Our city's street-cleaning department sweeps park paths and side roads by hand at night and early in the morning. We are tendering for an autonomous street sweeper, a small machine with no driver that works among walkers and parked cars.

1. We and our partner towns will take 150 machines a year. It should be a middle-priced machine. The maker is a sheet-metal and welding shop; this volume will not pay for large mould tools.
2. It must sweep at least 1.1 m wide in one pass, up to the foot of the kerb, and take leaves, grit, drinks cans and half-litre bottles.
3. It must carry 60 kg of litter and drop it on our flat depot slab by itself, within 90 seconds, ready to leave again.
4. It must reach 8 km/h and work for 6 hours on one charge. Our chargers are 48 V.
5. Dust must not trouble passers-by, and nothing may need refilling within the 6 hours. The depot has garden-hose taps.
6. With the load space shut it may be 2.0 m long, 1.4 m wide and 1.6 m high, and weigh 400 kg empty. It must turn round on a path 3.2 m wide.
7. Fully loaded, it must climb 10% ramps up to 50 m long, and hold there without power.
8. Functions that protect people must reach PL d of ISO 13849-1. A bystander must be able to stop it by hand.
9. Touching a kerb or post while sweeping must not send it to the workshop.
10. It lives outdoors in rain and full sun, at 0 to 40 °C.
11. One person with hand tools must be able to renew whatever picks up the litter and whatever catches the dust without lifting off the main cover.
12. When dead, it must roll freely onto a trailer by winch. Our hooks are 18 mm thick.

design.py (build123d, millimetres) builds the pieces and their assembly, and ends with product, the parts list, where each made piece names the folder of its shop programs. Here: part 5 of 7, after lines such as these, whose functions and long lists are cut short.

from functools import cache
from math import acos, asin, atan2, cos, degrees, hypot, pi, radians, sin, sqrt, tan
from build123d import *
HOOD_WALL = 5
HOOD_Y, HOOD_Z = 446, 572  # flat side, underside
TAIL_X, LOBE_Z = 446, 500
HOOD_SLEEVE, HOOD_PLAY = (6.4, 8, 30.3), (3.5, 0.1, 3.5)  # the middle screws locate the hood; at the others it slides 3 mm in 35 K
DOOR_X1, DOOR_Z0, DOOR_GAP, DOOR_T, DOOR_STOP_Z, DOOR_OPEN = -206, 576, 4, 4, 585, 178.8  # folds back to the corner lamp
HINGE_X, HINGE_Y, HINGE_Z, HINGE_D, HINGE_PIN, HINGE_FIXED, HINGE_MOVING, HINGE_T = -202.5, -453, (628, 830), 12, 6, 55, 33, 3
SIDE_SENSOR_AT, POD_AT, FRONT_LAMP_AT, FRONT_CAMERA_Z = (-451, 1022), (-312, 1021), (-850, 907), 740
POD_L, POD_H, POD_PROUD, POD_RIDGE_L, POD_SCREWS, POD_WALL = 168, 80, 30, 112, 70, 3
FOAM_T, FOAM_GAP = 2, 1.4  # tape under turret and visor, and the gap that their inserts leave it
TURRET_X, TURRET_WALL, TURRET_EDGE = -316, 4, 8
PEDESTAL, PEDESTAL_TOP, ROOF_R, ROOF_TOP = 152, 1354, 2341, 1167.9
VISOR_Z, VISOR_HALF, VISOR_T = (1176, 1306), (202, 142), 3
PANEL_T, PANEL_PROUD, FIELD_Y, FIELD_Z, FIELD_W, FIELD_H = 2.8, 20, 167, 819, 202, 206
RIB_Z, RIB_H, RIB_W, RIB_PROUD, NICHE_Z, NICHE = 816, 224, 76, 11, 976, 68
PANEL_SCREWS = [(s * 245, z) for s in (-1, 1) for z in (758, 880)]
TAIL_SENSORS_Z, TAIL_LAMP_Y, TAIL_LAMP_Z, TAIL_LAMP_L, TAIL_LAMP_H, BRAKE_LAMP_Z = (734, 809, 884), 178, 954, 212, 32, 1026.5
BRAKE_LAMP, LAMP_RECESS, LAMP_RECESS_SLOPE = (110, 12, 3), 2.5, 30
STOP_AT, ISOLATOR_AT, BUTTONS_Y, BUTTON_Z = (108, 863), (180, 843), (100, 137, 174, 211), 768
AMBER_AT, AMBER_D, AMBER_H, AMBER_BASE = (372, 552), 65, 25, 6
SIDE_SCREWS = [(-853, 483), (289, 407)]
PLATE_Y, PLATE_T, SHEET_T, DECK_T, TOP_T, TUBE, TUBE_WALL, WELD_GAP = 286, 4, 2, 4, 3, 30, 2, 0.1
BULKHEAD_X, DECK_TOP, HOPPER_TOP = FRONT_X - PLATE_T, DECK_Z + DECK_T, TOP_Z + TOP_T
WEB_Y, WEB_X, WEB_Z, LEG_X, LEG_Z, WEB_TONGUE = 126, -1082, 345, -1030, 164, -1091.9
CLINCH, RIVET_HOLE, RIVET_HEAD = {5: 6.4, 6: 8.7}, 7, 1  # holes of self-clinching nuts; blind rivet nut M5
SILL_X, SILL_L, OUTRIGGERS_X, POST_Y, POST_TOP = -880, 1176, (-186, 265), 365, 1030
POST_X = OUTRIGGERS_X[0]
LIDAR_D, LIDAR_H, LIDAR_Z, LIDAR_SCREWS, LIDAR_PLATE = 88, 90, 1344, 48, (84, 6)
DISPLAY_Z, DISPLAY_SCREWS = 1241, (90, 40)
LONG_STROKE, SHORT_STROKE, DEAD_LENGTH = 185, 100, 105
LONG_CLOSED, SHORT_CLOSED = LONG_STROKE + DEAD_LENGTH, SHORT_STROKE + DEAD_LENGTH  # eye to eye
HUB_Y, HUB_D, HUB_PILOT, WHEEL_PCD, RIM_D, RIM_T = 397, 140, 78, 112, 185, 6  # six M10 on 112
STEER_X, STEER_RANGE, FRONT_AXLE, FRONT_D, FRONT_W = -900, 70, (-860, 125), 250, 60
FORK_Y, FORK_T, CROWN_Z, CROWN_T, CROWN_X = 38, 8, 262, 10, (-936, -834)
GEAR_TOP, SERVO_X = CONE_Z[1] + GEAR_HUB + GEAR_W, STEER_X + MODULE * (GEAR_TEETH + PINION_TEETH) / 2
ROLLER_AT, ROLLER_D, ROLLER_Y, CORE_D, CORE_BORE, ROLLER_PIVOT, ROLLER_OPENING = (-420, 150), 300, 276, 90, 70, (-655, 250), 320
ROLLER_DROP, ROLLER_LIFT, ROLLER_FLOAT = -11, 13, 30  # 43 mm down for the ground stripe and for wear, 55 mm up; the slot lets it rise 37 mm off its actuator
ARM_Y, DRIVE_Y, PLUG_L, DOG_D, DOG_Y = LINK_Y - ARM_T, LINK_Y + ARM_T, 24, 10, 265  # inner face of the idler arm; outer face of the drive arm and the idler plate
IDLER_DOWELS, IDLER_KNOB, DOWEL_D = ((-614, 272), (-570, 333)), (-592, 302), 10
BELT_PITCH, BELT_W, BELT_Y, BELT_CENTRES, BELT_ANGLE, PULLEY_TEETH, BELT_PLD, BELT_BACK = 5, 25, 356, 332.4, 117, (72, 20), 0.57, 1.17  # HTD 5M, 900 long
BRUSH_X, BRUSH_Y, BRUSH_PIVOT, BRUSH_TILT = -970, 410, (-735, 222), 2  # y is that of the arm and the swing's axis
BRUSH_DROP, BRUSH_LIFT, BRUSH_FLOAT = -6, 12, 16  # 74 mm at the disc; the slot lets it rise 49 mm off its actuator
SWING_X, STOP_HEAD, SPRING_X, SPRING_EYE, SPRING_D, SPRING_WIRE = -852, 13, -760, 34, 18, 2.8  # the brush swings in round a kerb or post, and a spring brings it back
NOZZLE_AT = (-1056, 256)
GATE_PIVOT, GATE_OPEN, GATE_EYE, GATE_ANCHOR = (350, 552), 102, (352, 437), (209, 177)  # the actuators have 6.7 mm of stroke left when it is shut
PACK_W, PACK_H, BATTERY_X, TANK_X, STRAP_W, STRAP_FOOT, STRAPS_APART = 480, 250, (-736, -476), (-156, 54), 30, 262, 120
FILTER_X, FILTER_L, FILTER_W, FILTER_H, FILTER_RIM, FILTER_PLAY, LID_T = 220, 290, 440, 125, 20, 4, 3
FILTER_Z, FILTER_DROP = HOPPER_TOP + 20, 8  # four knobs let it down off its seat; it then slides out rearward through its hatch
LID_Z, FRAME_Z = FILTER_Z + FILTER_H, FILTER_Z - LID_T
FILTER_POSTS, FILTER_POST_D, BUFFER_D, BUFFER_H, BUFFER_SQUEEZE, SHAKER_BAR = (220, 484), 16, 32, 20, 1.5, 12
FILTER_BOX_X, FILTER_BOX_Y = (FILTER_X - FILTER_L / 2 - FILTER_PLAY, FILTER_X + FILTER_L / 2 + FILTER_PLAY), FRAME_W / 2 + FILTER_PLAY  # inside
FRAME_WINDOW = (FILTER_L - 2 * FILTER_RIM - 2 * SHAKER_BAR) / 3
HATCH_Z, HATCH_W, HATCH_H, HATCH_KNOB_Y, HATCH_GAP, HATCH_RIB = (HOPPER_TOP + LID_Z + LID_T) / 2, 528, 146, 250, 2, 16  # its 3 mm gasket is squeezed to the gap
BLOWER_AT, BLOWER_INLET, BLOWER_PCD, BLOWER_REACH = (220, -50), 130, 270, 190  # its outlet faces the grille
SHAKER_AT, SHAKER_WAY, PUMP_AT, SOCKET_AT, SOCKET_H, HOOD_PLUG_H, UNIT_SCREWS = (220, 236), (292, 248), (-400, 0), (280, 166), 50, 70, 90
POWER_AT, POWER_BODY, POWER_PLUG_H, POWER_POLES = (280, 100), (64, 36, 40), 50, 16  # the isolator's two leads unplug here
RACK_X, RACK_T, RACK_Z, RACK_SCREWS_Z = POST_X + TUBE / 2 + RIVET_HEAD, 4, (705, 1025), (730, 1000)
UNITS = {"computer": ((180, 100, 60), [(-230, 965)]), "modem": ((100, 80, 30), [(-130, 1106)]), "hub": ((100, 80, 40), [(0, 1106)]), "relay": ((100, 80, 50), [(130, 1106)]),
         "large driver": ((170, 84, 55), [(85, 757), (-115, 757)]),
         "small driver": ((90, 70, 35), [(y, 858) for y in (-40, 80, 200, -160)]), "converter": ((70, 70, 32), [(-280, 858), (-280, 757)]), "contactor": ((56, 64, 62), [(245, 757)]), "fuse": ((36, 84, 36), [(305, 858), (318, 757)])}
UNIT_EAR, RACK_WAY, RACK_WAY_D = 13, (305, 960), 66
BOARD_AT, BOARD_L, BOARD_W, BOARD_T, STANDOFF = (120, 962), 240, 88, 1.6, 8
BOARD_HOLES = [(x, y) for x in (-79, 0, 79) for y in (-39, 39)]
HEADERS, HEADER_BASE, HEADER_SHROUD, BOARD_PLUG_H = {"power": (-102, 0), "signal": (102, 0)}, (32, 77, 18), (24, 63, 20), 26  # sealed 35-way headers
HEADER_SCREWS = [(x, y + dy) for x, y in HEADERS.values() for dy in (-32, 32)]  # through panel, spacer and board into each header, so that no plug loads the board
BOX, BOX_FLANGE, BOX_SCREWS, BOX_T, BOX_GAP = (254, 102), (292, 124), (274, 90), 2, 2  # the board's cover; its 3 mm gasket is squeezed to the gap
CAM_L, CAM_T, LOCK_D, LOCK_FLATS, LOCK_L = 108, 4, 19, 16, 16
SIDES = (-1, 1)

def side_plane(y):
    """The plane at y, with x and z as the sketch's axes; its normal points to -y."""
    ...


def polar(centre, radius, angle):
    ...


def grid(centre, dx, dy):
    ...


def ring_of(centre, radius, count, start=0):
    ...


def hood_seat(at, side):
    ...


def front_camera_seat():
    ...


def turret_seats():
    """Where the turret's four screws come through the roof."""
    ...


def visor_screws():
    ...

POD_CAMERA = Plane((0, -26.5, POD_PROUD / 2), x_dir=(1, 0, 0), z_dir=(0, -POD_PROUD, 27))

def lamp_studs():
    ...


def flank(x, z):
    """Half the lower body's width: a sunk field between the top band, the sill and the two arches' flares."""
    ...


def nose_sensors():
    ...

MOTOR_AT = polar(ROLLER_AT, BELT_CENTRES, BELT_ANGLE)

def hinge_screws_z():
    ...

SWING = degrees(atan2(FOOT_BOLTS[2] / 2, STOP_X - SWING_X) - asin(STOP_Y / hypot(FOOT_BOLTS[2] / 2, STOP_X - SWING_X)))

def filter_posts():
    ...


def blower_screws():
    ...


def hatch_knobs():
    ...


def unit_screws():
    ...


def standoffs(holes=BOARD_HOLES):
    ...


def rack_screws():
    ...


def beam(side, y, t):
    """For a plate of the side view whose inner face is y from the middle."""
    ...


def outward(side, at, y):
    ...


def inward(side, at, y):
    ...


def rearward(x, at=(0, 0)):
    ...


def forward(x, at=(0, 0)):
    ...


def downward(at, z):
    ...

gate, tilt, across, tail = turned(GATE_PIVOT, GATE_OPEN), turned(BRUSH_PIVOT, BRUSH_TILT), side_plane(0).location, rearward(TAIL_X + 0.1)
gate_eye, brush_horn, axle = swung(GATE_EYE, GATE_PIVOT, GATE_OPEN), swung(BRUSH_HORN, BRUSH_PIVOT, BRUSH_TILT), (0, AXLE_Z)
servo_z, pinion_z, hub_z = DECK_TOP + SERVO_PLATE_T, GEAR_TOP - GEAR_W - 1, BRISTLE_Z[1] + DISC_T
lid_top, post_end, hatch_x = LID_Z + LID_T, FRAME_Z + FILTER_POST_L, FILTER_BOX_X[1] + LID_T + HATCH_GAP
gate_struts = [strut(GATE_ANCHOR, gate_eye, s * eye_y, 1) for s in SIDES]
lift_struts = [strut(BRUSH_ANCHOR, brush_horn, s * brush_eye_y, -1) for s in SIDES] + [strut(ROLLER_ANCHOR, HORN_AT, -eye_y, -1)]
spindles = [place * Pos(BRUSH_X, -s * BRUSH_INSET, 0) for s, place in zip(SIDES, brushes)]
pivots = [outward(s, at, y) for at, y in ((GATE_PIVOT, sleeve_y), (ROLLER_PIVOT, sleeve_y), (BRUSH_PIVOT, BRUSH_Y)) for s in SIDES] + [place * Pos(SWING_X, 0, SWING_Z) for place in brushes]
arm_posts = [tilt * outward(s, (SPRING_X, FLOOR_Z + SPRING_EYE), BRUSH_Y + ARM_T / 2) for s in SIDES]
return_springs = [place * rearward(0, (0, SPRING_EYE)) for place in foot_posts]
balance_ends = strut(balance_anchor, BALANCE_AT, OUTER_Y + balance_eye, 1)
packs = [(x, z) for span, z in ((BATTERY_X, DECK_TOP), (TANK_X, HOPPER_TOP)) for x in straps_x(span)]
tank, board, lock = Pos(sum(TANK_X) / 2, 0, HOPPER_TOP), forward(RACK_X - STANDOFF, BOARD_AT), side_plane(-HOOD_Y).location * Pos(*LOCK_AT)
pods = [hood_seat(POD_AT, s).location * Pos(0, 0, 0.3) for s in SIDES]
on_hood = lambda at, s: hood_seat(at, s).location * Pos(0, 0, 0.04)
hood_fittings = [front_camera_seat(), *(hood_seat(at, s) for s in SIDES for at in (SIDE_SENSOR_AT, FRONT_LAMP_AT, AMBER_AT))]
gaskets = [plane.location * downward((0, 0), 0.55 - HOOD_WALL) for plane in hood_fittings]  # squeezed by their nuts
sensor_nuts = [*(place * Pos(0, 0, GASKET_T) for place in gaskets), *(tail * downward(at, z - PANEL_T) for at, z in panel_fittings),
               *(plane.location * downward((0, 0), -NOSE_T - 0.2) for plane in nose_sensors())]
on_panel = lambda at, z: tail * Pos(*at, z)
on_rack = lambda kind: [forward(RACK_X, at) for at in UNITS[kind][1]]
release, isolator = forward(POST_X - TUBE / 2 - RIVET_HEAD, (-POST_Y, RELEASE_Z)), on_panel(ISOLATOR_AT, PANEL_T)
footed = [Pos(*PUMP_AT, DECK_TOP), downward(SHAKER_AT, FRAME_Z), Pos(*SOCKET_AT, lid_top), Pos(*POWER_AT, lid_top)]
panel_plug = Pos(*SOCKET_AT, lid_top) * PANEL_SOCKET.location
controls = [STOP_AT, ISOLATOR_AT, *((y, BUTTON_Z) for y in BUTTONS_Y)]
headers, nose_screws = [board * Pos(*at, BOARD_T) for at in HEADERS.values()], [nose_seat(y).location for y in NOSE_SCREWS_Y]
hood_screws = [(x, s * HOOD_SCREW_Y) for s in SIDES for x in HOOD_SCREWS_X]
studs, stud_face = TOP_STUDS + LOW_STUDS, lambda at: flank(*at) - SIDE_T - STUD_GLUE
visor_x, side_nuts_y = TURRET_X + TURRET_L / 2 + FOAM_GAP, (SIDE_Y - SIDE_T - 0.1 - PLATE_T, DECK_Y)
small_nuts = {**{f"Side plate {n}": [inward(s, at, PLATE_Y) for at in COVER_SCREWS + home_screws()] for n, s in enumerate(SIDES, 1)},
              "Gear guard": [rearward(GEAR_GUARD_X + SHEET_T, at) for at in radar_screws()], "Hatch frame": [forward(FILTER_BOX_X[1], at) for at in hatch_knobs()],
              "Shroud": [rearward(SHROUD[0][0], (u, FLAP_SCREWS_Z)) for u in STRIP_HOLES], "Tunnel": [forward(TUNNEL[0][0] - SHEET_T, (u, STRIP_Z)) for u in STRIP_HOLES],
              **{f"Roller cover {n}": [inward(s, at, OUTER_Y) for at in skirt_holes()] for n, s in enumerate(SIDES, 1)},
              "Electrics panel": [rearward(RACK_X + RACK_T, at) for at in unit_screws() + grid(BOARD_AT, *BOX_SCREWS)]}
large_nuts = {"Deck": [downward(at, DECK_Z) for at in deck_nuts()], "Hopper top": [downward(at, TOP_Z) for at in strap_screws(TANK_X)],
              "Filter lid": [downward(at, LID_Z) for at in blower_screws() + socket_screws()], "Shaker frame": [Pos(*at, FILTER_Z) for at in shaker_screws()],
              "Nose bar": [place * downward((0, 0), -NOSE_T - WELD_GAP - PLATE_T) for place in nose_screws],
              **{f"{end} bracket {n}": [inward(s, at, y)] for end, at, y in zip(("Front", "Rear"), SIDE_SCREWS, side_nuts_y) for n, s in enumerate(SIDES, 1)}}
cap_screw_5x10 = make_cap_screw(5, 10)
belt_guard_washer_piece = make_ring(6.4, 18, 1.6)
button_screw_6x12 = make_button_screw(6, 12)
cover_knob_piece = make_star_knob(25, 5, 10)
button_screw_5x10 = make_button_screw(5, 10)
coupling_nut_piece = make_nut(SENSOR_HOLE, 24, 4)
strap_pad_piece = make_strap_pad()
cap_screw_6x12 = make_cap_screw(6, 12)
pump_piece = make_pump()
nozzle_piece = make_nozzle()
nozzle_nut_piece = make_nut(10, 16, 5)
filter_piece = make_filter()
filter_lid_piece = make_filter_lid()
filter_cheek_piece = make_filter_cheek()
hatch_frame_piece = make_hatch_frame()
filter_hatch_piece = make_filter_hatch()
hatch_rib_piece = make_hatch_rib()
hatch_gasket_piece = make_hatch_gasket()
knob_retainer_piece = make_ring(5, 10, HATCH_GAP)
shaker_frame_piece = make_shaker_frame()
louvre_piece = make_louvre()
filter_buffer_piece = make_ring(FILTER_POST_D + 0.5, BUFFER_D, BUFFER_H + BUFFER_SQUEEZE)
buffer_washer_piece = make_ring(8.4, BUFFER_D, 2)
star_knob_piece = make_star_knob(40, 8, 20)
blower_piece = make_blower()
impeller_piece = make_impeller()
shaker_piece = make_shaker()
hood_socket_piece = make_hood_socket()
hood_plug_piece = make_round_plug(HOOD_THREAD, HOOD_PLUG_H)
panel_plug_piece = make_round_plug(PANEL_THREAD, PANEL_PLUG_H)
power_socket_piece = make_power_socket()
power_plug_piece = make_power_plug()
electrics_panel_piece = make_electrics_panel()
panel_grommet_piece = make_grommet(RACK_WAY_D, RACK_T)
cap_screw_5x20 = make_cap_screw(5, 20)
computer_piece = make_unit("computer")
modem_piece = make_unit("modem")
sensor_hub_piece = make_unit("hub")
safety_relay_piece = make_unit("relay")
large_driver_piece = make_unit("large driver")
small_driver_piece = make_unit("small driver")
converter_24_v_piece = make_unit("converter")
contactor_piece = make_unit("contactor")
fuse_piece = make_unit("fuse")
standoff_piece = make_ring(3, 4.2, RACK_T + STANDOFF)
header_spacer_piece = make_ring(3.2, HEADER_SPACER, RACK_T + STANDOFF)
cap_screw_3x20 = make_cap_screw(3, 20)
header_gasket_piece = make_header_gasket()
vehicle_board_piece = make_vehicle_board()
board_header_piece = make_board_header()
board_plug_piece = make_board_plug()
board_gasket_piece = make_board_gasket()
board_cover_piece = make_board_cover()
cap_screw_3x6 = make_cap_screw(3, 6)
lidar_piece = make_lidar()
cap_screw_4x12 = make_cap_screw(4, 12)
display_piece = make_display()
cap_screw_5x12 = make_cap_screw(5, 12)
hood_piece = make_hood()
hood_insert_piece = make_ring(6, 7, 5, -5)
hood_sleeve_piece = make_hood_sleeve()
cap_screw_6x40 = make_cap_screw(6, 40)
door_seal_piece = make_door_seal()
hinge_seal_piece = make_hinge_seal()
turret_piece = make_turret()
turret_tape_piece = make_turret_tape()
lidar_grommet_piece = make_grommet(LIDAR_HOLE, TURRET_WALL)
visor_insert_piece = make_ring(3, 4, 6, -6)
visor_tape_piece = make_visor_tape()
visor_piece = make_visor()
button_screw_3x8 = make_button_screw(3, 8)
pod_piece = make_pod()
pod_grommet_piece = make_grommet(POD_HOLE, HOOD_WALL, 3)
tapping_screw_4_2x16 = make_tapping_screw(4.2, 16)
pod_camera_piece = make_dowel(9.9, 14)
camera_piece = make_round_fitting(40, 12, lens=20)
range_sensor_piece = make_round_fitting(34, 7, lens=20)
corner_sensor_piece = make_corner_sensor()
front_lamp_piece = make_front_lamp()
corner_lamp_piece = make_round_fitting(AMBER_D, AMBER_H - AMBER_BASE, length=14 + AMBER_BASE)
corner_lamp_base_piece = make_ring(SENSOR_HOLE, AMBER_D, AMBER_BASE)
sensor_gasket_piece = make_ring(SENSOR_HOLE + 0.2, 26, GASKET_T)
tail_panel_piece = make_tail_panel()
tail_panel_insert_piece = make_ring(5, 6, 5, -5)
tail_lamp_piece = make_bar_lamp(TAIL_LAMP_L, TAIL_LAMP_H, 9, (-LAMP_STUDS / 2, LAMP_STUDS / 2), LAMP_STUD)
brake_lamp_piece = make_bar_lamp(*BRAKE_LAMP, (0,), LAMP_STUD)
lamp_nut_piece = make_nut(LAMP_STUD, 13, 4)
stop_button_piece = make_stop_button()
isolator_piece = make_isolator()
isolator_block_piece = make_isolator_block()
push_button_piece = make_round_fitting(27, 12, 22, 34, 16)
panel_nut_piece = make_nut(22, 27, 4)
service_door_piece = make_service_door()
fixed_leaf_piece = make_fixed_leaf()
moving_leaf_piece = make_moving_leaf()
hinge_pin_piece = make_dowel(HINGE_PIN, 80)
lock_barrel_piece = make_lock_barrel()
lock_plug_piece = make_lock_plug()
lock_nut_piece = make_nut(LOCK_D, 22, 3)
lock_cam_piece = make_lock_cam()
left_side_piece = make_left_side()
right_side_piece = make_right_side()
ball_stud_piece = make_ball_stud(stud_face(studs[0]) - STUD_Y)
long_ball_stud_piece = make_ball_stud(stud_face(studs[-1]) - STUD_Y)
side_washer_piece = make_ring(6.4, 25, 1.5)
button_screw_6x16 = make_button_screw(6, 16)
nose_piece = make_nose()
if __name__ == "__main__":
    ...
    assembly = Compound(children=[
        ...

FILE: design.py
        *[Pos(x, 0, z + PACK_H) * strap_pad_piece for x, z in packs],  # Strap pad
        *[Pos(x, s * STRAP_FOOT, z + SHEET_T) * cap_screw_6x12 for x, z in packs for s in SIDES],  # Strap screw
        Pos(*PUMP_AT, DECK_TOP) * pump_piece,  # Pump-1
        *[outward(s, NOZZLE_AT, WEB_Y + PLATE_T) * nozzle_piece for s in SIDES],  # Nozzle
        *[inward(s, NOZZLE_AT, WEB_Y) * nozzle_nut_piece for s in SIDES],  # Nozzle nut
        Pos(FILTER_X, 0, FILTER_Z) * filter_piece,  # Filter-1
        Pos(0, 0, LID_Z) * filter_lid_piece,  # Filter lid-1
        *[beam(s, FILTER_BOX_Y, SHEET_T) * filter_cheek_piece for s in SIDES],  # Filter cheek
        rearward(FILTER_BOX_X[1]) * hatch_frame_piece,  # Hatch frame-1
        rearward(hatch_x) * filter_hatch_piece,  # Filter hatch-1
        Location((hatch_x + SHEET_T, 0, HATCH_Z - LID_T / 2), (0, 0, -90)) * hatch_rib_piece,  # Hatch rib-1
        rearward(hatch_x - HATCH_GAP - 1) * hatch_gasket_piece,  # Hatch gasket-1
        *[rearward(hatch_x + SHEET_T, at) * cover_knob_piece for at in hatch_knobs()],  # Hatch knob
        *[forward(hatch_x, at) * knob_retainer_piece for at in hatch_knobs()],  # Knob retainer
        Pos(0, 0, FRAME_Z) * shaker_frame_piece,  # Shaker frame-1
        *[across * Pos(FILTER_X - FRAME_WINDOW / 2 + k * (FRAME_WINDOW + SHAKER_BAR), FRAME_Z) * louvre_piece for k in (-1, 0, 1)],  # Louvre
        *[downward(at, post_end) * filter_buffer_piece for at in filter_posts()],  # Filter buffer
        *[Pos(*at, post_end) * buffer_washer_piece for at in filter_posts()],  # Buffer washer
        *[place * star_knob_piece for place in [*(Pos(*at, post_end + 2) for at in filter_posts()), outward(-1, IDLER_KNOB, DRIVE_Y)]],  # Star knob
        Pos(*BLOWER_AT, lid_top) * blower_piece,  # Blower-1
        Pos(*BLOWER_AT, lid_top) * impeller_piece,  # Impeller-1
        *[Pos(*at, lid_top + 3) * cap_screw_6x12 for at in blower_screws()],  # Blower screw
        downward(SHAKER_AT, FRAME_Z) * shaker_piece,  # Shaker-1
        Pos(*SOCKET_AT, lid_top) * hood_socket_piece,  # Hood socket-1
        Pos(*SOCKET_AT, lid_top + SOCKET_H) * hood_plug_piece,  # Hood plug-1
        panel_plug * panel_plug_piece,  # Panel plug-1
        Pos(*POWER_AT, lid_top) * power_socket_piece,  # Power socket-1
        Pos(*POWER_AT, lid_top) * power_plug_piece,  # Power plug-1
        *[place * Pos(*at, 4) * cap_screw_6x12 for place in footed for at in ring_of((0, 0), UNIT_SCREWS / 2, 2)],  # Foot screw
        rearward(RACK_X) * electrics_panel_piece,  # Electrics panel-1
        rearward(RACK_X, RACK_WAY) * panel_grommet_piece,  # Panel grommet-1
        *[rearward(RACK_X + RACK_T, at) * cap_screw_5x20 for at in rack_screws()],  # Panel screw
        *[place * computer_piece for place in on_rack("computer")],  # Computer
        *[place * modem_piece for place in on_rack("modem")],  # Modem
        *[place * sensor_hub_piece for place in on_rack("hub")],  # Sensor hub
        *[place * safety_relay_piece for place in on_rack("relay")],  # Safety relay
        *[place * large_driver_piece for place in on_rack("large driver")],  # Large driver
        *[place * small_driver_piece for place in on_rack("small driver")],  # Small driver
        on_rack("converter")[0] * converter_24_v_piece,  # Converter 24 V-1
        on_rack("converter")[1] * converter_24_v_piece,  # Converter 12 V-1
        *[place * contactor_piece for place in on_rack("contactor")],  # Contactor
        on_rack("fuse")[0] * fuse_piece,  # Fuse-1
        on_rack("fuse")[1] * fuse_piece,  # Fuse block-1
        *[forward(RACK_X - 3, at) * cap_screw_5x10 for at in unit_screws()],  # Unit screw
        *[forward(RACK_X + RACK_T, at) * standoff_piece for at in standoffs()],  # Standoff
        board * vehicle_board_piece,  # Vehicle board-1
        *[board * Pos(*at, BOARD_T) * cap_screw_3x6 for at in BOARD_HOLES],  # Board screw
        *[place * board_header_piece for place in headers],  # Board header
        *[forward(RACK_X + RACK_T, at) * header_spacer_piece for at in standoffs(HEADER_SCREWS)],  # Header spacer
        *[rearward(RACK_X + RACK_T, at) * cap_screw_3x20 for at in standoffs(HEADER_SCREWS)],  # Header screw
        *[place * Pos(0, 0, HEADER_BASE[2] - 1) * header_gasket_piece for place in headers],  # Header gasket
        *[place * board_plug_piece for place in headers],  # Board plug
        forward(RACK_X, BOARD_AT) * board_gasket_piece,  # Board gasket-1
        forward(RACK_X, BOARD_AT) * board_cover_piece,  # Board cover-1
        *[forward(RACK_X - BOX_GAP - BOX_T, at) * cap_screw_5x12 for at in grid(BOARD_AT, *BOX_SCREWS)],  # Board cover screw
        Pos(TURRET_X, 0, LIDAR_Z) * lidar_piece,  # Lidar-1
        *[downward(at, LIDAR_Z - LIDAR_PLATE[1]) * cap_screw_4x12 for at in grid((TURRET_X, 0), LIDAR_SCREWS, LIDAR_SCREWS)],  # Lidar screw

        rearward(TURRET_X + TUBE / 2 + TOP_T, (0, DISPLAY_Z)) * display_piece,  # Display-1
        *[forward(TURRET_X + TUBE / 2, at) * cap_screw_5x12 for at in grid((0, DISPLAY_Z), *DISPLAY_SCREWS)],  # Display screw
        Location() * hood_piece,  # Hood-1
        *[downward(at, HOOD_Z) * hood_insert_piece for at in hood_screws],  # Hood insert
        *[downward(at, HOOD_Z) * hood_sleeve_piece for at in hood_screws],  # Hood sleeve
        *[downward(at, HOOD_Z - HOOD_SLEEVE[2]) * side_washer_piece for at in hood_screws],  # Hood washer
        *[downward(at, HOOD_Z - HOOD_SLEEVE[2] - 1.5) * cap_screw_6x40 for at in hood_screws],  # Hood screw
        side_plane(-HOOD_Y).location * door_seal_piece,  # Door seal-1
        side_plane(-HOOD_Y).location * hinge_seal_piece,  # Hinge seal-1
        Location() * turret_piece,  # Turret-1
        Location() * turret_tape_piece,  # Turret tape-1
        Pos(TURRET_X, 0, PEDESTAL_TOP - TURRET_WALL) * lidar_grommet_piece,  # Lidar grommet-1
        *[plane.location * downward((0, 0), 0) * hood_insert_piece for plane in turret_seats()],  # Turret insert
        *[plane.location * downward((0, 0), -HOOD_WALL - 0.3) * button_screw_6x12 for plane in turret_seats()],  # Turret screw
        *[rearward(visor_x, at) * visor_insert_piece for at in visor_screws()],  # Visor insert
        rearward(visor_x - FOAM_T) * visor_tape_piece,  # Visor tape-1
        rearward(visor_x) * visor_piece,  # Visor-1
        *[rearward(visor_x + VISOR_T, at) * button_screw_3x8 for at in visor_screws()],  # Visor screw
        *[place * pod_piece for place in pods],  # Pod
        *[hood_seat(POD_AT, s).location * Pos(0, 0, -HOOD_WALL) * pod_grommet_piece for s in SIDES],  # Pod grommet
        *[place * downward((a * POD_SCREWS / 2, 0), -HOOD_WALL - 0.6) * tapping_screw_4_2x16 for place in pods for a in SIDES],  # Pod screw
        *[place * POD_CAMERA.location * Pos(0, 0, -14) * pod_camera_piece for place in pods],  # Pod camera
        *[place * camera_piece for place in (front_camera_seat().location, on_panel((0, NICHE_Z), PANEL_T))],  # Camera
        *[place * range_sensor_piece for place in [*(on_hood(SIDE_SENSOR_AT, s) for s in SIDES), *(on_panel((0, z), PANEL_PROUD + RIB_PROUD) for z in TAIL_SENSORS_Z), *(plane.location * Pos(0, 0, 0.1) for plane in nose_sensors()[2:])]],  # Range sensor
        *[plane.location * Pos(0, 0, 0.1) * corner_sensor_piece for plane in nose_sensors()[:2]],  # Corner sensor
        *[on_hood(FRONT_LAMP_AT, s) * front_lamp_piece for s in SIDES],  # Front lamp
        *[on_hood(AMBER_AT, s) * Pos(0, 0, AMBER_BASE) * corner_lamp_piece for s in SIDES],  # Corner lamp
        *[on_hood(AMBER_AT, s) * corner_lamp_base_piece for s in SIDES],  # Corner lamp base
        *[place * sensor_gasket_piece for place in gaskets],  # Sensor gasket
        *[place * coupling_nut_piece for place in sensor_nuts],  # Sensor nut
        tail * tail_panel_piece,  # Tail panel-1
        *[rearward(TAIL_X, at) * tail_panel_insert_piece for at in PANEL_SCREWS],  # Tail panel insert
        *[on_panel(at, PANEL_T) * button_screw_5x10 for at in PANEL_SCREWS],  # Tail panel screw
        *[on_panel((s * TAIL_LAMP_Y, TAIL_LAMP_Z), PANEL_PROUD) * tail_lamp_piece for s in SIDES],  # Tail lamp
        on_panel((0, BRAKE_LAMP_Z), PANEL_PROUD - LAMP_RECESS) * brake_lamp_piece,  # Brake lamp-1
        *[tail * downward(at, PANEL_PROUD - PANEL_T - LAMP_RECESS * (at[1] == BRAKE_LAMP_Z)) * lamp_nut_piece for at in lamp_studs()],  # Lamp nut
        on_panel(STOP_AT, PANEL_T) * stop_button_piece,  # Stop button-1
        isolator * isolator_piece,  # Isolator-1
        isolator * isolator_block_piece,  # Isolator block-1
        *[on_panel((y, BUTTON_Z), PANEL_T) * push_button_piece for y in BUTTONS_Y],  # Push button
        *[tail * downward(at, 0) * panel_nut_piece for at in controls],  # Panel nut
        side_plane(-HOOD_Y).location * service_door_piece,  # Service door-1
        *[Pos(HINGE_X, HINGE_Y, z) * fixed_leaf_piece for z in HINGE_Z],  # Fixed leaf
        *[forward(POST_X - TUBE / 2 - RIVET_HEAD - 2 * HINGE_T, (-POST_Y, z)) * cap_screw_5x20 for z in hinge_screws_z()],  # Leaf screw
        *[Pos(HINGE_X, HINGE_Y, z + HINGE_FIXED + 0.1) * moving_leaf_piece for z in HINGE_Z],  # Moving leaf
        *[Pos(HINGE_X, HINGE_Y, z + 7) * hinge_pin_piece for z in HINGE_Z],  # Hinge pin
        lock * lock_barrel_piece,  # Lock barrel-1
        lock * lock_plug_piece,  # Lock plug-1
        lock * downward((0, 0), -DOOR_T) * lock_nut_piece,  # Lock nut-1
        lock * Pos(0, 0, -LOCK_L - 0.2 - CAM_T) * lock_cam_piece,  # Lock cam-1
        Location() * left_side_piece,  # Left side-1
        Location() * right_side_piece,  # Right side-1
        *[inward(s, at, stud_face(at)) * ball_stud_piece for s in SIDES for at in studs[:-1]],  # Ball stud
        *[inward(s, studs[-1], stud_face(studs[-1])) * long_ball_stud_piece for s in SIDES],  # Long ball stud
        *[outward(s, at, flank(*at)) * side_washer_piece for s in SIDES for at in SIDE_SCREWS],  # Side washer
        *[outward(s, at, flank(*at) + 1.5) * button_screw_6x16 for s in SIDES for at in SIDE_SCREWS],  # Side screw
        Location() * nose_piece,  # Nose-1
        *[place * belt_guard_washer_piece for place in nose_screws],  # Nose washer
        *[place * Pos(0, 0, 1.6) * button_screw_6x16 for place in nose_screws],  # Nose screw
    ])

    # ------------------------------------------------------------ the product
    STEEL, C45, ALUMINIUM, EXTRUDED = "mild steel S235", "steel C45", "aluminium 6061-T6", "aluminium 6063-T6"
    FRAME_GREY, BODY_GREY, PALE_GREY, LIME, YELLOW, ZINC = "#47484a paint", "#4b4c4e plastic", "#bcc0d2 paint", "#b0dc28", "#f4ec10 plastic", "zinc steel"
    TRANSAXLE = "transaxle with brushless motor 48 V 1200 W, 25:1, differential, two-channel safety encoder, and spring brake of 8 N m with release arm"
    SERVO = "servo motor 48 V 200 W with encoder and 25:1 planetary gearbox"
    GEARMOTOR = "brushless gear motor 48 V 90 W, 30:1, Hall sensors"
    ROLLER_MOTOR, BLOWER = "brushless motor 48 V 800 W, 3000 rpm, Hall sensors", "centrifugal blower with brushless motor 48 V 200 W"
    LONG_ACTUATOR, SHORT_ACTUATOR = (f"screw actuator 24 V 2.9 A, 2000 N, 9 mm/s, stroke {stroke}, 12 mm eyes, self-locking, with position potentiometer, end switches and hand release, IP65" for stroke in (LONG_STROKE, SHORT_STROKE))
    REAR_WHEEL, FRONT_WHEEL = "solid rubber wheel 360 x 86 on a six-hole rim, 400 kg", "cast-iron wheel 250 x 60 with polyurethane tread, two ball bearings, bore 25"
    SIDE_BRUSH, TAPER_BEARING, CAM_LOCK = "side brush 450 on a 230 disc", "tapered roller bearing 30206", "cam lock 19 x 16, quarter turn with detent"
    EYE_PIN, SEALED_BEARING = "shoulder screw 12 x 40, M10, ISO 7379, 12.9", "sealed double-row angular contact ball bearing 3205-2RS"
    CORNER_LAMP, DOOR_SEAL = "LED corner lamp 65, 24 V 2 W, M18 stem", "self-adhesive EPDM foam seal, L profile 14 x 12"
    ISOLATOR = "battery isolator 48 V 150 A, 22 mm mount, with a latch-on contact block and two booted M8 studs"
    SENSING_SEAL = "self-adhesive EPDM sponge bulb seal 15 x 12 over a safety switching strip, switches after 6 mm, 2.5 mm overtravel, moulded elbow outlets, 8k2, 24 V, IP67"
    P_CLIP = "P-clip 4 mm, band 12 wide, rubber-lined steel, M5"
    UP, DOWN, LEFT, RIGHT, FRONT, REAR = [0, 0, 1], [0, 0, -1], [0, -1, 0], [0, 1, 0], [-1, 0, 0], [1, 0, 0]
    HANDS = (("left", 1, -1, LEFT, RIGHT), ("right", 2, 1, RIGHT, LEFT))  # name, copy, side, outward, inward
    SPINDLE_UP = list(Vector(UP).rotate(Axis.Y, -BRUSH_TILT))
    SPINDLE_DOWN = [-v for v in SPINDLE_UP]

    def made(folder, material, finish):
        return {"folder": folder, "material": material, "finish": finish}

    def bought(name, material, finish, grams, threads=None):
        return {"bought": name, "material": material, "finish": finish, "grams": grams, **({"threads": threads} if threads else {})}

    def stud(d, pitch, start, end, x=0):
        return [{"male": True, "d": d, "pitch": pitch, "from": [x, 0, start], "to": [x, 0, end]}]

    def tapped(d, places, start, end, pitch=None):
        return [{"male": False, "d": d, "pitch": pitch or {4: 0.7, 5: 0.8, 6: 1, 8: 1.25, 10: 1.5}[d], "from": [*at, start], "to": [*at, end]} for at in places]

    def copies(text):
        """'Web 1-2, Deck' stands for Web-1, Web-2 and Deck-1."""
        names = []
        for run in text.split(", "):
            name, _, numbers = run.rpartition(" ") if run[-1].isdigit() else (run, "", "1")
            first, _, last = numbers.partition("-")
            names += [name] if name[0] == "@" else [f"{name}-{n}" for n in range(int(first), int(last or first) + 1)]
        return names

    def nth(n, count):
        """The n-th set of count copies."""
        return f"{(n - 1) * count + 1}-{n * count}"

    def put(text, way=None, travel=40, **words):
        return {"put": copies(text), **({"from": list(way), "travel": travel} if way else {}), **words}

    def group(name, *steps):
        return {"group": name, "steps": list(steps)}

    def joined(how, *pairs):
        """Each of the first copies with each of the second."""
        return [[a, b, how] for first, second in pairs for a in copies(first) for b in copies(second)]

    def across_at(at, y=0):
        return [at[0], y, at[1]]

    def hinge(name, on, at, axis, limits=None, **words):
        return {"name": name, "type": "hinge", "on": on, "moves": name, "at": list(at), "axis": list(axis), **({"range": limits} if limits else {}), **words}

    def normal(place):
        return list(Plane(place).z_dir)

    def nuts_of(sheet):
        """The run of self-clinching nuts that a sheet takes."""
        name, table = ("Small clinch nut", small_nuts) if sheet in small_nuts else ("Large clinch nut", large_nuts)
        before = sum(len(table[other]) for other in list(table)[:list(table).index(sheet)])
        return f"{name} {before + 1}-{before + len(table[sheet])}"

    def nutted(sheet, way=None, travel=40):
        """A sheet gets its nuts on the press, and then goes in."""
        name = f"{sheet.lower()} with nuts"
        faces = {}
        for nut, place in zip(copies(nuts_of(sheet)), {**small_nuts, **large_nuts}[sheet]):
            faces.setdefault(tuple(round(v, 5) for v in normal(place)), []).append(nut)
        return group(name, put(sheet), *({"put": nuts, "from": list(face), "travel": 10} for face, nuts in faces.items())), put(f"@{name}", way, travel)

    # Each actuator: name, the link that it moves, places of case and rod, eye to eye when drawn in, stroke
    actuators = ([(f"{hand} door actuator", "tail door", *gate_struts[n - 1], LONG_CLOSED, LONG_STROKE) for hand, n, *_ in HANDS] + [(f"{hand} brush actuator", f"{hand} brush arm", *lift_struts[n - 1], SHORT_CLOSED, SHORT_STROKE) for hand, n, *_ in HANDS]
                 + [("roller actuator", "roller arms", *lift_struts[2], SHORT_CLOSED, SHORT_STROKE)])
    actuator_copies = [(f"{kind} actuator-{n}", f"{kind} actuator rod-{n}") for kind, count in (("Door", 2), ("Lift", 3)) for n in range(1, count + 1)]

    bodies = {
        "frame": [],
        "fork": copies("Kingpin, Fork crown, Fork cheek 1-2, Bearing cone 1-2, Cone spacer, Cone shim, Steering gear, Key 1, End washer 1, End bolt 1, Angle magnet, Front axle, Front axle bolt 1-2, Front wheel bearings, Wheel shim 1-2"),
        "front wheel": copies("Front wheel"),
        "steering pinion": copies("Steering pinion, Servo shaft, Shaft washer 1, Shaft bolt 1"),
        "roller arms": copies("Idler arm, Drive arm, Tie bar, Tie bolt 1-4, Pivot sleeve 3-4, Pivot bush 5-8, Bearing housing 1-2, Housing screw 1-8, Roller bearing outer 1-2, Roller motor, Motor screw 1-4, Belt, Belt post 1-2, Belt guard, "
                              "Belt guard washer 1-2, Belt guard screw 1-2, Idler plate, Idler dowel 1-2, Star knob 5, Balance post 2, Rod pin 5, Slot washer, Pin washer 5, Pin nut 5"),
        "roller": copies("Roller brush, Idler hub, Drive hub, Drive dog 1-2, Roller bearing inner 1-2, Roller pulley, Key 2, End washer 2-3, End bolt 2-3"),
        "roller motor": copies("Roller motor shaft, Motor pulley, Small washer 1, Small end screw 1"),
        "tail door": copies("Tail door skin, Tail door cheek 1-2, Tail door rib, Tail door crank 1-2, Crank screw 1-6, Crank nut 1-6, Pivot sleeve 1-2, Pivot bush 1-4, Rod pin 1-2, Pin washer 1-2, Pin nut 1-2, Edge seal 1-2, Door edge, "
                            "Clip post, Clip band 1, Clip liner 1, Crank clip screw"),
        "fan": copies("Impeller"),
        "service door": copies("Service door, Moving leaf 1-2, Lock barrel, Lock nut, Door seal, Hinge seal"),
        "lock": copies("Lock plug, Lock cam, Small washer 2, Small end screw 2"),
    }
    joints = [
        hinge("fork", "frame", [STEER_X, 0, CROWN_Z], UP, [-STEER_RANGE, STEER_RANGE]),
        hinge("front wheel", "fork", across_at(FRONT_AXLE), LEFT),
        hinge("steering pinion", "frame", [SERVO_X, 0, pinion_z], UP),
        hinge("roller arms", "frame", across_at(ROLLER_PIVOT), LEFT, [ROLLER_DROP, ROLLER_LIFT]),
        hinge("roller", "roller arms", across_at(ROLLER_AT), RIGHT),
        hinge("roller motor", "roller arms", across_at(MOTOR_AT, BELT_Y), RIGHT),
        hinge("tail door", "frame", across_at(GATE_PIVOT), LEFT, [-GATE_OPEN, 0]),
        hinge("fan", "frame", [*BLOWER_AT, LID_Z], UP),
        hinge("service door", "frame", [HINGE_X, HINGE_Y, HINGE_Z[0]], UP, [0, DOOR_OPEN], holds_by="hand"),
        hinge("lock", "service door", lock.position, LEFT, [0, 90], holds_by=["Lock barrel-1", "Lock plug-1"]),
    ]
    drives = [
        {"joint": "fork", "by": ["Steering servo-1", "Servo shaft-1"], "rated": 55, "peak": 140, "speed": 45},
        {"joint": "roller", "by": ["Roller motor-1", "Roller motor shaft-1"], "rated": 8.7, "peak": 20, "speed": 5000},
        {"joint": "roller arms", "by": list(actuator_copies[4]), "rated": 320, "peak": 320, "speed": 2.8},
        # Both actuators together. Their lever changes: they give 228 N m with the door shut, where a full load asks 55; 455 half way; 324 with it open, where the load asks most, 280
        {"joint": "tail door", "by": list(actuator_copies[0]), "rated": 320, "peak": 320, "speed": 5},  # the figure for the open door
        {"joint": "fan", "by": ["Blower-1", "Impeller-1"], "rated": 0.6, "peak": 1.2, "speed": 18000},
    ]
    stops = [{"joint": "service door", "at": 0, "between": ["Service door-1", "Hood-1"]}, {"joint": "service door", "at": DOOR_OPEN, "between": ["Service door-1", "Corner lamp-1"]}]
    springs = [{"copy": "Balance spring-1", "from": ["frame", list(balance_ends[0].position)], "to": ["roller arms", list(balance_ends[1].position)]}]
    for hand, n, s, *_ in HANDS:
        bodies[f"{hand} wheel"] = copies(f"Wheel hub {n}, Rim {n}, Tyre {n}, Wheel bolt {nth(n, 6)}")
        bodies[f"{hand} brush arm"] = copies(f"Brush arm {n}, Pivot sleeve {n + 4}, Pivot bush {nth(n + 4, 2)}, Pivot sleeve {n + 6}, Pivot bush {nth(n + 6, 2)}, Spring post {n + 2}, Post nut {n}, "
                                             f"Rod pin {n + 2}, Pin washer {n + 2}, Pin nut {n + 2}")
        bodies[f"{hand} brush swing"] = copies(f"Brush carrier {n}, Pivot boss {n + 6}, Pivot screw {n + 6}, Brush foot {n}, Foot bolt {nth(n, 4)}, Foot nut {nth(n, 4)}, Spring post {n}, Foot nut {n + 8}, "
                                               f"Gearbox bolt {nth(n, 4)}, Brush gearbox {n}, Brush motor {n}")
        bodies[f"{hand} brush"] = copies(f"Brush shaft {n}, Brush hub {n}, Shaft washer {n + 1}, Shaft bolt {n + 1}, Brush disc {n}, Bristles {n}, Disc bolt {nth(n, 3)}")
        joints += [hinge(f"{hand} wheel", "frame", across_at(axle, s * HUB_Y), LEFT), hinge(f"{hand} brush arm", "frame", across_at(BRUSH_PIVOT, s * BRUSH_Y), RIGHT, [BRUSH_DROP, BRUSH_LIFT]),
                   hinge(f"{hand} brush swing", f"{hand} brush arm", pivots[n + 5].position, [s * v for v in SPINDLE_UP], [0, SWING]),
                   hinge(f"{hand} brush", f"{hand} brush swing", (spindles[n - 1] * Pos(0, 0, hub_z)).position, SPINDLE_UP)]
        drives += [{"joint": f"{hand} wheel", "by": ["Transaxle-1", f"Wheel hub-{n}"], "rated": 42, "peak": 110, "speed": 710, "brake": True, "with": f"{HANDS[2 - n][0]} wheel"},
                   {"joint": f"{hand} brush arm", "by": list(actuator_copies[n + 1]), "rated": 120, "peak": 120, "speed": 6.5},
                   {"joint": f"{hand} brush", "by": [f"Brush gearbox-{n}", f"Brush shaft-{n}"], "rated": 7, "peak": 14, "speed": 590}]
        stops += [{"joint": f"{hand} brush swing", "at": at, "between": [f"Brush arm-{n}", f"Foot bolt-{4 * n - k}"]} for at, k in ((0, 0), (SWING, 2))]
        springs.append({"copy": f"Return spring-{n}", "from": [f"{hand} brush swing", list(return_springs[n - 1].position)], "to": [f"{hand} brush arm", list((arm_posts[n - 1] * Pos(0, 0, SPRING_EYE)).position)]})
    loops = []
    for (name, link, case, rod, closed, stroke), (case_copy, rod_copy) in zip(actuators, actuator_copies):
        drawn_in = closed - (rod.position - case.position).length
        bodies.update({name: [case_copy], f"{name} rod": [rod_copy]})
        joints += [hinge(name, "frame", case.position, LEFT), {**hinge(f"{name} rod", name, rod.position, normal(case), [drawn_in, drawn_in + stroke]), "type": "slide"}]
        loops.append({"between": [f"{name} rod", link], "at": list(rod.position), "axis": LEFT})

    # MIG seams
    joins = joined("weld", ("Side plate 1-2", "Shroud, Tunnel, Hopper back, Cross bar 1-2, Hopper top, Bulkhead, Deck"), ("Hopper top", "Shroud, Hopper back, Chock 1-4"), ("Hopper back", "Cross bar"),
                   ("Filter cheek 1-2", "Filter lid, Hatch frame, Hopper top"), ("Filter lid, Hatch frame", "Hopper top"), ("Filter lid", "Hatch frame"), ("Filter hatch", "Hatch rib"),
                   ("Shaker frame", "Filter post 1-4, Louvre 1-3"), ("Brush bracket 1-2", "Wing rib, Deck"), ("Gusset 1-2", "Bulkhead, Deck, Shroud, Cross bar 2"),
                   ("Web 1-2", "Bulkhead, Head plate 1-2, Gear guard, Nose bar, Deck"), ("Head plate 1-2", "Head tube"), ("Bulkhead", "Deck, Wing rib, Brush bracket 1-2"), ("Deck", "Chock 5-8, Cross bar 2, Sill 1-2, Front bracket 1-2, Actuator lug 1-2"),
                   ("Top bar", "Post 1-2, Stub tube 5"), ("Mast", "Stub tube 5, Lidar plate, Display plate"), ("Guard", "Guard stay 1-2"), ("Fork crown", "Kingpin, Fork cheek 1-2"),
                   ("Idler arm", "Pivot sleeve 3"), ("Drive arm", "Pivot sleeve 4"), ("Tail door skin", "Tail door rib, Tail door cheek 1-2"), ("Tail door rib", "Tail door cheek 1-2"))
    for _, n, *_ in HANDS:
        joins += joined("weld", (f"Side plate {n}", f"Doubler {n}, Nut plate {n}, Stub tube {n}, Stub tube {n + 2}, Pivot boss {n}, Pivot boss {n + 2}, Side stay {nth(n, 2)}"),
                        (f"Sill {n}", f"Stub tube {n}, Stub tube {n + 2}, Rear bracket {n}, Side tab {nth(n, 2)}"), (f"Post {n}", f"Stub tube {n}"), (f"Liner {n}", f"Side plate {n}, Stub tube {n}, Stub tube {n + 2}, Deck"),
                        (f"Brush bracket {n}", f"Pivot boss {n + 4}"), (f"Brush arm {n}", f"Pivot sleeve {n + 4}, Pivot sleeve {n + 6}"), (f"Brush carrier {n}", f"Pivot boss {n + 6}"), (f"Tail door crank {n}", f"Pivot sleeve {n}"))
        joins += joined("solder", ("Vehicle board", f"Board header {n}"))
        joins += joined("snap", (f"Board header {n}", f"Board plug {n}"), (f"Long ball stud {n}", f"Stud socket {4 * n}"), *((f"Ball stud {3 * n - k}", f"Stud socket {4 * n - 1 - k}") for k in range(3)))
        joins += joined("press", (f"Fixed leaf {n}", f"Hinge pin {n}"), (f"Bearing housing {n}", f"Roller bearing outer {n}"))
    joins += joined("press", *((f"Pivot sleeve {n}", f"Pivot bush {nth(n, 2)}") for n in range(1, 9)), ("Idler arm", "Idler dowel 1-2"), ("Head tube", "Bearing cup 1-2, Kingpin seal"), ("Idler hub", "Drive dog 1"), ("Drive hub", "Drive dog 2"),
                    ("Electrics panel", "Standoff 1-6, Header spacer 1-4"), ("Water tank", "Filler cap, Pickup, Level switch"), ("Side plate 1", "Blanking plug 1-3"), ("Side plate 2", "Blanking plug 4-6"), ("Guard", "Lead sleeve"),
                    *((sheet, nuts_of(sheet)) for sheet in [*small_nuts, *large_nuts]))
    joins += joined("press", ("Turret", "Turret insert 1-4, Visor insert 1-4"), ("Hood", "Hood insert 1-6, Tail panel insert 1-4"))  # knurled, and melted in
    joins += joined("crimp", ("Post 1", "Rivet nut 1-8"), ("Post 2", "Rivet nut 9-10"), ("Stub tube 4", "Rivet nut 11"))  # set with a rivet tool
    joins += joined("snap", ("Power socket", "Power plug"), ("Isolator", "Isolator block"))
    joins += joined("glue", ("Guard", "Safety edge"), ("End bolt 1", "Angle magnet"), ("Cross bar", "Tail door seal 1"), ("Tunnel", "Tail door seal 2"), ("Tail door skin", "Edge seal 1-2, Door edge"), ("Filter hatch", "Hatch gasket"),
                    ("Visor", "Visor tape"), ("Service door", "Moving leaf 1-2, Door seal, Hinge seal"), ("Left side", "Ball stud 1-3, Long ball stud 1"), ("Right side", "Ball stud 4-6, Long ball stud 2"),
                    ("Pod 1", "Pod camera 1"), ("Pod 2", "Pod camera 2"), *((f"Strap {n}", f"Strap pad {n}") for n in range(1, 5)), *((f"Chock {n}", f"Chock pad {n}") for n in range(1, 9)))

    def bushed(n, out):
        """The two bushes of a pivot sleeve."""
        return put(f"Pivot bush {2 * n - 1}", out), put(f"Pivot bush {2 * n}", [-v for v in out])

    def roller_bearing(n, out):
        inside = [-v for v in out]
        return (group(f"housing {n}", put(f"Bearing housing {n}"), put(f"Roller bearing outer {n}, Roller bearing inner {n}", out)), put(f"@housing {n} 1", inside), put(f"Housing screw {nth(n, 4)}", out))

    def skirted(n, out):
        """A roller cover gets its skirt, and then goes in."""
        return group(f"skirt {n}", *nutted(f"Roller cover {n}"), put(f"Skirt {n}", out), put(f"Clamp strip {n}", out), put(f"Skirt screw {nth(n, 4)}", out)), put(f"@skirt {n} 1", out)

    # Chassis: welded whole, and then coated. Screws without a lock nut go in with threadlocker, but for knobs; those that bear on plastic have a nylon patch and get 1.5 N m only.
    order = [*nutted("Side plate 1"), *nutted("Shroud", RIGHT), *nutted("Tunnel", RIGHT), put("Cross bar 1-2, Doubler 1, Nut plate 1", RIGHT), put("Hopper back", RIGHT),
             group("right plate", *nutted("Side plate 2"), put("Doubler 2, Nut plate 2", LEFT)), put("@right plate", RIGHT), put("Gusset 1-2", UP),
             *nutted("Hopper top", UP), put("Chock 1-4", UP), *nutted("Filter lid", UP), put("Filter cheek 1", LEFT), put("Filter cheek 2", RIGHT), *nutted("Hatch frame", REAR),
             put("Bulkhead", FRONT),
             group("head", put("Head tube"), put("Head plate 1", DOWN, 80), put("Head plate 2", UP, 80), put("Web 1", LEFT), put("Web 2", RIGHT), *nutted("Gear guard", FRONT, 100), *nutted("Nose bar", FRONT, 80)), put("@head", FRONT),
             put("Wing rib", FRONT, 60), put("Brush bracket 1-2", FRONT), *nutted("Deck", UP), put("Chock 5-8", UP), put("Actuator lug 1-2", DOWN)]
    for _, n, _, out, _ in HANDS:
        order += [put(f"Stub tube {n}, Stub tube {n + 2}, Pivot boss {n}, Pivot boss {n + 2}, Pivot boss {n + 4}, Side stay {nth(n, 2)}", out), put(f"Liner {n}", out), put(f"Sill {n}", out), *nutted(f"Front bracket {n}", DOWN),
                  *nutted(f"Rear bracket {n}", out), put(f"Side tab {nth(n, 2)}", out), put(f"Post {n}", UP)]
    order += [put("Top bar", UP), put("Stub tube 5", FRONT), put("Mast", FRONT), put("Lidar plate", UP), put("Display plate", REAR), put("Deck grommet 1-4, Liner grommet 1-2, Shaker grommet, Fill coupling, Strainer", UP), put("Coupling nut 1-2", DOWN, 15),
              put("Plate grommet 1, Blanking plug 1-3, Stud socket 1-4", LEFT), put("Plate grommet 2, Blanking plug 4-6, Stud socket 5-8", RIGHT), put("Rivet nut 1-6", FRONT), put("Rivet nut 7-10", REAR), put("Rivet nut 11", UP),
              put("Radar, Brake release", FRONT), put("Radar screw 1-2, Release screw 1-2", FRONT, 25)]
    # The shaker frame goes up into its box from below, and stays there. The filter is changed with the tail door shut, through the tail panel's opening:
    # the hatch comes off, and the four knobs on the lid are backed off seven turns, which lets the frame down with the filter on it
    shaken = f"Shaker frame, {nuts_of('Shaker frame')}, Filter post 1-4, Louvre 1-3, Shaker grommet 2, Shaker, Foot screw 3-4"
    order += [group("shaker", *nutted("Shaker frame"), put("Filter post 1-4", UP), put("Louvre 1-3", DOWN), put("Shaker grommet 2", UP), put("Shaker", DOWN), put("Foot screw 3-4", DOWN)),
              put("@shaker", path=[[0, 0, -220], [25, 0, 0], [0, 0, -255], [500, 0, 0]]),
              put("Filter", path=[[0, 0, -FILTER_DROP], [420, 0, 0]], aside={name: [0, 0, -FILTER_DROP] for name in copies(shaken)}), put("Filter buffer 1-4", UP), put("Buffer washer 1-4", UP), put("Star knob 1-4", UP),
              group("hatch", put("Filter hatch"), put("Hatch rib", REAR), put("Hatch knob 1-2", REAR), put("Hatch gasket, Knob retainer 1-2", FRONT)), put("@hatch", REAR)]
    # Steering and guard
    order += [put("Bearing cup 1, Bearing cone 1", DOWN, 60), put("Kingpin seal", DOWN), put("Cone spacer", UP, 240), put("Cone shim", UP, 80), put("Bearing cup 2, Bearing cone 2", UP, 80),
              group("fork", put("Fork crown"), put("Kingpin", UP), put("Fork cheek 1-2", DOWN), group("wheel", put("Front wheel, Front wheel bearings"), put("Front axle", LEFT, 90), put("Wheel shim 1", LEFT), put("Wheel shim 2", RIGHT)),
                    put("@wheel", DOWN, 200), put("Front axle bolt 1", LEFT), put("Front axle bolt 2", RIGHT)), put("@fork", DOWN, 400), put("Key 1", path=[[12, 0, 0], [0, 0, 60]]),
              put("Steering gear", UP, 60), put("End washer 1", UP), put("End bolt 1", UP), put("Angle magnet", UP),
              group("servo", put("Servo plate"), put("Steering servo, Servo shaft", UP, 60), put("Servo screw 1-4", DOWN), put("Steering pinion", DOWN), put("Shaft washer 1", DOWN), put("Shaft bolt 1", DOWN),
                    put("Angle sensor", UP), put("Angle sensor screw 1-2", UP)), put("@servo", UP, 80), put("Servo plate washer 1-4", UP), put("Servo plate screw 1-4", UP),
              group("guard", put("Guard"), put("Guard stay 1-2", REAR), put("Lead sleeve", REAR), put("Safety edge", FRONT)), put("@guard", FRONT, 80)]
    # Rear axle and anchor blocks
    order += [put("Transaxle, Wheel hub 1-2", DOWN, 300), put("Axle shim 1-2", DOWN, 200), put("Anchor block 3", LEFT), put("Anchor bolt 1-2", LEFT, 60), put("Tail door seal 1-2", REAR)]
    for _, n, _, out, inside in HANDS:
        order += [put(f"Guard bolt {nth(n, 2)}, Nozzle {n}, Axle bolt {nth(n, 4)}, Anchor block {n}, Home switch {n}", out), put(f"Fit bolt {nth(n, 2)}, Home switch screw {nth(n, 2)}", out, 70),
                  put(f"Nozzle nut {n}, Guard nut {nth(n, 2)}, Fit nut {nth(n, 2)}", inside)]
    # Roller. It is changed by hand: four knobs free the roller's door, and the arms stay on their actuator
    order += [put("Flap", FRONT, 20), put("Clamp strip 4", FRONT, 20), put("Flap screw 1-4", FRONT, 20), put("Skirt 3", REAR, 20), put("Clamp strip 3", REAR, 20), put("Skirt screw 9-12", REAR, 20),
              *skirted(2, RIGHT), put("Cover screw 1-3, Balance post 1", RIGHT),
              group("drive arm", put("Drive arm"), put("Pivot sleeve 4", RIGHT), *bushed(4, RIGHT), *roller_bearing(2, RIGHT), put("Roller motor, Roller motor shaft", LEFT, 60), put("Motor screw 1-4", RIGHT),
                    put("Tie bar, Balance post 2", LEFT), put("Tie bolt 3-4", RIGHT)), put("@drive arm", RIGHT, 700), put("Pivot screw 4", RIGHT, 70), put("Balance spring", REAR),
              group("drive hub", put("Drive hub"), put("Drive dog 2", UP, 90)), put("@drive hub", LEFT, 700), put("Key 2", REAR, 20), put("Roller pulley, Motor pulley", RIGHT, 60), put("End washer 3, Small washer 1", RIGHT),
              put("End bolt 3, Small end screw 1", RIGHT), put("Belt", in_place="wound"),  # the endless belt is slipped on while the motor is slack in its slots
              put("Belt post 1-2", RIGHT), put("Belt guard", RIGHT, 70), put("Belt guard washer 1-2", RIGHT), put("Belt guard screw 1-2", RIGHT),
              group("idler arm", put("Idler arm"), put("Pivot sleeve 3, Idler dowel 1-2", LEFT), *bushed(3, LEFT), put("Lift actuator 3, Lift actuator rod 3", LEFT), put("Rod pin 5", LEFT, 60), put("Slot washer", RIGHT),
                    put("Pin washer 5", RIGHT), put("Pin nut 5", RIGHT)), put("@idler arm", LEFT, 150), put("Pivot screw 3, Tie bolt 1-2, Anchor pin 5", LEFT, 70), put("Roller brush", LEFT, 620),
              group("roller door", put("Idler hub"), put("Drive dog 1", UP, 90), *skirted(1, LEFT), group("idler plate", put("Idler plate"), *roller_bearing(1, LEFT)), put("@idler plate", LEFT),
                    put("End washer 2", LEFT), put("End bolt 2", LEFT)), put("@roller door", LEFT, 220), put("Cover knob 1-3, Star knob 5", LEFT)]
    # Tail door, side brushes and wheels
    order += [step for _, n, _, out, _ in HANDS for step in (group(f"crank {n}", put(f"Tail door crank {n}"), put(f"Pivot sleeve {n}", out), *bushed(n, out)), put(f"@crank {n} 1", out), put(f"Pivot screw {n}", out, 70))]
    order += [group("tail door", put("Tail door skin"), put("Tail door rib", RIGHT, 640), put("Tail door cheek 1", LEFT), put("Tail door cheek 2", RIGHT), put("Edge seal 1-2", path=[[-15, 0, -15], [-60, 0, -60]]),
                    put("Door edge", path=[[-20, 0, 20]])),
              put("@tail door", REAR, 400), put("Clip post", RIGHT), put("Clip band 1, Clip liner 1", RIGHT), put("Crank clip screw", RIGHT), put("Clip band 2, Clip liner 2", UP), put("Frame clip screw", UP)]

    for hand, n, _, out, inside in HANDS:
        order += [put(f"Crank screw {nth(n, 3)}", out), put(f"Crank nut {nth(n, 3)}", inside, 20), put(f"Door actuator {n}, Door actuator rod {n}", out, 120), put(f"Anchor pin {n}, Rod pin {n}", out, 60),
                  put(f"Pin washer {n}", inside, 20), put(f"Pin nut {n}", inside, 20),
                  group(f"{hand} carrier", put(f"Brush carrier {n}"), put(f"Pivot boss {n + 6}", SPINDLE_UP, 90), put(f"Brush foot {n}", SPINDLE_DOWN), put(f"Foot bolt {nth(n, 4)}, Spring post {n}", SPINDLE_UP, 110),
                        put(f"Foot nut {nth(n, 4)}, Foot nut {n + 8}", SPINDLE_DOWN), put(f"Brush gearbox {n}, Brush motor {n}, Brush shaft {n}", SPINDLE_UP, 60), put(f"Gearbox bolt {nth(n, 4)}", SPINDLE_DOWN),
                        put(f"Brush hub {n}", SPINDLE_DOWN), put(f"Shaft washer {n + 1}", SPINDLE_DOWN), put(f"Shaft bolt {n + 1}", SPINDLE_DOWN), put(f"Brush disc {n}, Bristles {n}", SPINDLE_DOWN), put(f"Disc bolt {nth(n, 3)}", SPINDLE_DOWN)),
                  group(f"{hand} brush", put(f"Brush arm {n}"), put(f"Pivot sleeve {n + 4}, Spring post {n + 2}", out), put(f"Pivot sleeve {n + 6}", FRONT), *bushed(n + 4, out), *bushed(n + 6, SPINDLE_UP), put(f"Post nut {n}", inside),
                        put(f"@{hand} carrier", SPINDLE_DOWN, 120), put(f"Pivot screw {n + 6}", SPINDLE_UP, 80), put(f"Return spring {n}", SPINDLE_UP)),
                  put(f"Lift actuator {n}, Lift actuator rod {n}", FRONT, 320), put(f"Anchor pin {n + 2}", out, 60), put(f"Pin washer {n + 5}", inside, 20), put(f"Pin nut {n + 5}", inside, 20), put(f"@{hand} brush", out, 300),
                  put(f"Pivot screw {n + 4}", out, 70), put(f"Rod pin {n + 2}", inside, 60), put(f"Pin washer {n + 2}", out), put(f"Pin nut {n + 2}", out), put(f"Rim {n}, Tyre {n}", out, 100), put(f"Wheel bolt {nth(n, 6)}", out)]
    # Electrics and water
    order += [group("electrics", *nutted("Electrics panel"), put("Standoff 1-6, Header spacer 1-4, Panel grommet", REAR), group("board", put("Vehicle board"), put("Board header 1-2", FRONT)), put("@board", FRONT),
                    put("Header screw 1-4", REAR), put("Header gasket 1-2", FRONT),
                    put("Computer, Modem, Sensor hub, Safety relay, Large driver 1-2, Small driver 1-4, Converter 24 V, Converter 12 V, Contactor, Fuse, Fuse block, Board gasket", FRONT, 60),
                    put(f"Unit screw 1-{len(unit_screws())}, Board screw 1-6", FRONT), put("Board cover", FRONT, 60), put("Board cover screw 1-4", FRONT)), put("@electrics", REAR, 120), put("Panel screw 1-4", REAR),
              put("Board plug 1-2", FRONT), put("Lidar", UP), put("Lidar screw 1-4", DOWN, 20), put("Display", REAR), put("Display screw 1-4", FRONT),
              put("Chock pad 1-8", UP), group("tank", put("Water tank"), put("Filler cap, Pickup, Level switch", UP, 260)), put("@tank, Battery, Pump, Blower, Impeller, Hood socket, Power socket", UP, 300), put("Strap pad 1-4", UP), put("Strap 1-4", UP, 280),
              put("Strap screw 1-8, Foot screw 1-2, Foot screw 5-8, Blower screw 1-3", UP, 300)]
    # Skin
    order += [group("hood", put("Hood"), put("Hood insert 1-6", DOWN), put("Tail panel insert 1-4", REAR), put("Camera 1", normal(front_camera_seat().location)),
                    group("turret", put("Turret"), *(put(f"Turret insert {n + 1}", -plane.z_dir) for n, plane in enumerate(turret_seats())), put("Visor insert 1-4", REAR),
                          group("visor", put("Visor"), put("Visor tape", FRONT)), put("@visor", REAR), put("Visor screw 1-4", REAR)), put("Turret tape", UP), put("@turret", UP),
                    *(put(f"Turret screw {n + 1}", -plane.z_dir) for n, plane in enumerate(turret_seats())),
                    *(put(names, normal(on_hood(at, s))) for _, n, s, *_ in HANDS
                      for names, at in ((f"Range sensor {n}", SIDE_SENSOR_AT), (f"Front lamp {n}", FRONT_LAMP_AT), (f"Corner lamp {n}, Corner lamp base {n}", AMBER_AT), (f"Pod grommet {n}", POD_AT), (f"Pod {n}", POD_AT))),
                    *(put(f"Sensor {name} {n}", path=[list(plane.z_dir * -160), [0, 0, -500]]) for n, plane in enumerate(hood_fittings, 1) for name in ("gasket", "nut")),
                    *(step for n, pod in enumerate(pods, 1) for step in (put(f"Pod screw {nth(n, 2)}", path=[list(Plane(pod).z_dir * -100), [0, 0, -500]]), put(f"Pod camera {n}", normal(pod * POD_CAMERA.location), 20)))),
              put("@hood", UP, 950), put("Hood sleeve 1-6", DOWN), put("Hood washer 1-6", DOWN), put("Hood screw 1-6", DOWN, 60), put("Hood plug, Power plug", path=[[0, 0, 25], [250, 0, 0]]),
              put("Panel plug", path=[[0, 25, 0], [0, 0, 70], [90, 0, 0], [0, -70, 0], [160, 0, 0]]),
              group("tail panel", put("Tail panel"), put("Camera 2, Range sensor 3-5, Tail lamp 1-2, Brake lamp, Stop button, Isolator, Push button 1-4", REAR, 60), put("Panel nut 1-6, Sensor nut 8-11, Lamp nut 1-5", FRONT, 60),
                    put("Isolator block", FRONT)),
              put("@tail panel", REAR, 80), put("Tail panel screw 1-4", REAR), put("Lidar grommet", UP, 100), put("Fixed leaf 1-2", LEFT, 120), put("Leaf screw 1-4", FRONT, 25),
              group("service door", put("Service door"), put("Moving leaf 1-2", path=[[0, 2, 0], [60, 0, 0]]), put("Lock barrel, Lock plug", LEFT), put("Lock nut, Door seal, Hinge seal", RIGHT), put("Lock cam", RIGHT),
                    put("Small washer 2", RIGHT), put("Small end screw 2", RIGHT)), put("@service door", path=[[-3, 0, 0], [0, -80, 0]]),
              put("Hinge pin 1-2", path=[[0, 0, 86], [0, -40, 0]]),
              group("nose", put("Nose"), *(step for n, plane in enumerate(nose_sensors(), 1)
                                           for step in (put(f"Corner sensor {n}" if n < 3 else f"Range sensor {n + 3}", plane.z_dir), put(f"Sensor nut {n + 11}", -plane.z_dir)))),
              put("@nose", FRONT, 400), *(put(f"Nose {name} {n}", normal(place)) for n, place in enumerate(nose_screws, 1) for name in ("washer", "screw"))]
    for hand, n, _, out, inside in HANDS:
        order += [group(f"{hand} side", put(f"{hand.title()} side"), put(f"Ball stud {nth(n, 3)}, Long ball stud {n}", inside)), put(f"@{hand} side", out, 100), put(f"Side washer {nth(n, 2)}", out), put(f"Side screw {nth(n, 2)}", out)]

    def cable(d, colour, *stations):
        """Straight runs between stations, with rounded corners; a station is a point on the frame, or (body, point)."""
        owners = [s[0] if isinstance(s[0], str) else "frame" for s in stations]
        points = [Vector(s[1] if isinstance(s[0], str) else s) for s in stations]
        through = []
        for k, (a, b) in enumerate(zip(points, points[1:])):
            way, inner = (b - a).normalized(), (k > 0, k < len(points) - 2)
            back = min(max(5 * d, 20), (b - a).length * (0.9 / sum(inner) if any(inner) else 0))
            through += [[owners[k], list(a + way * back * inner[0]), list(way)], [owners[k + 1], list(b - way * back * inner[1]), list(way)]]
        return {"d": d, "finish": f"{colour} rubber", "through": through}

    def lead(place, start, end, body="frame"):
        """Two stations in a piece's own coordinates: where the cable leaves it, and where it first bends."""
        return [(body, tuple((place * Pos(*p)).position)) for p in (start, end)]

    def unit(kind, n=0, dy=0, dz=1, out=95):
        """The last two stations into a unit's upper or lower row of plugs."""
        (_, height, depth), places = UNITS[kind]
        y, z = places[n][0] + dy, places[n][1] + dz * height * 3 / 8
        return [(RACK_X - out, y, z), (RACK_X - depth, y, z)]

    def pins(name, slot, out=125):
        """The last two stations into the back of one of the vehicle board's plugs."""
        at = (HEADERS[name][0] + 12 * (slot % 2 - 0.5), 12 * (slot // 2 - 2))
        return lead(board, (*at, out), (*at, BOARD_T + HEADER_BASE[2] + HEADER_SHROUD[2] + BOARD_PLUG_H))

    def link(d, colour, start, end):
        return cable(d, colour, *start[::-1], *end)

    def from_tail(lane, x):
        """From x along the tank, and through the electrics panel's grommet."""
        y, z = polar(RACK_WAY, 19, 45 * lane)
        return [(x, y, z), (RACK_X - 125, y, z)]
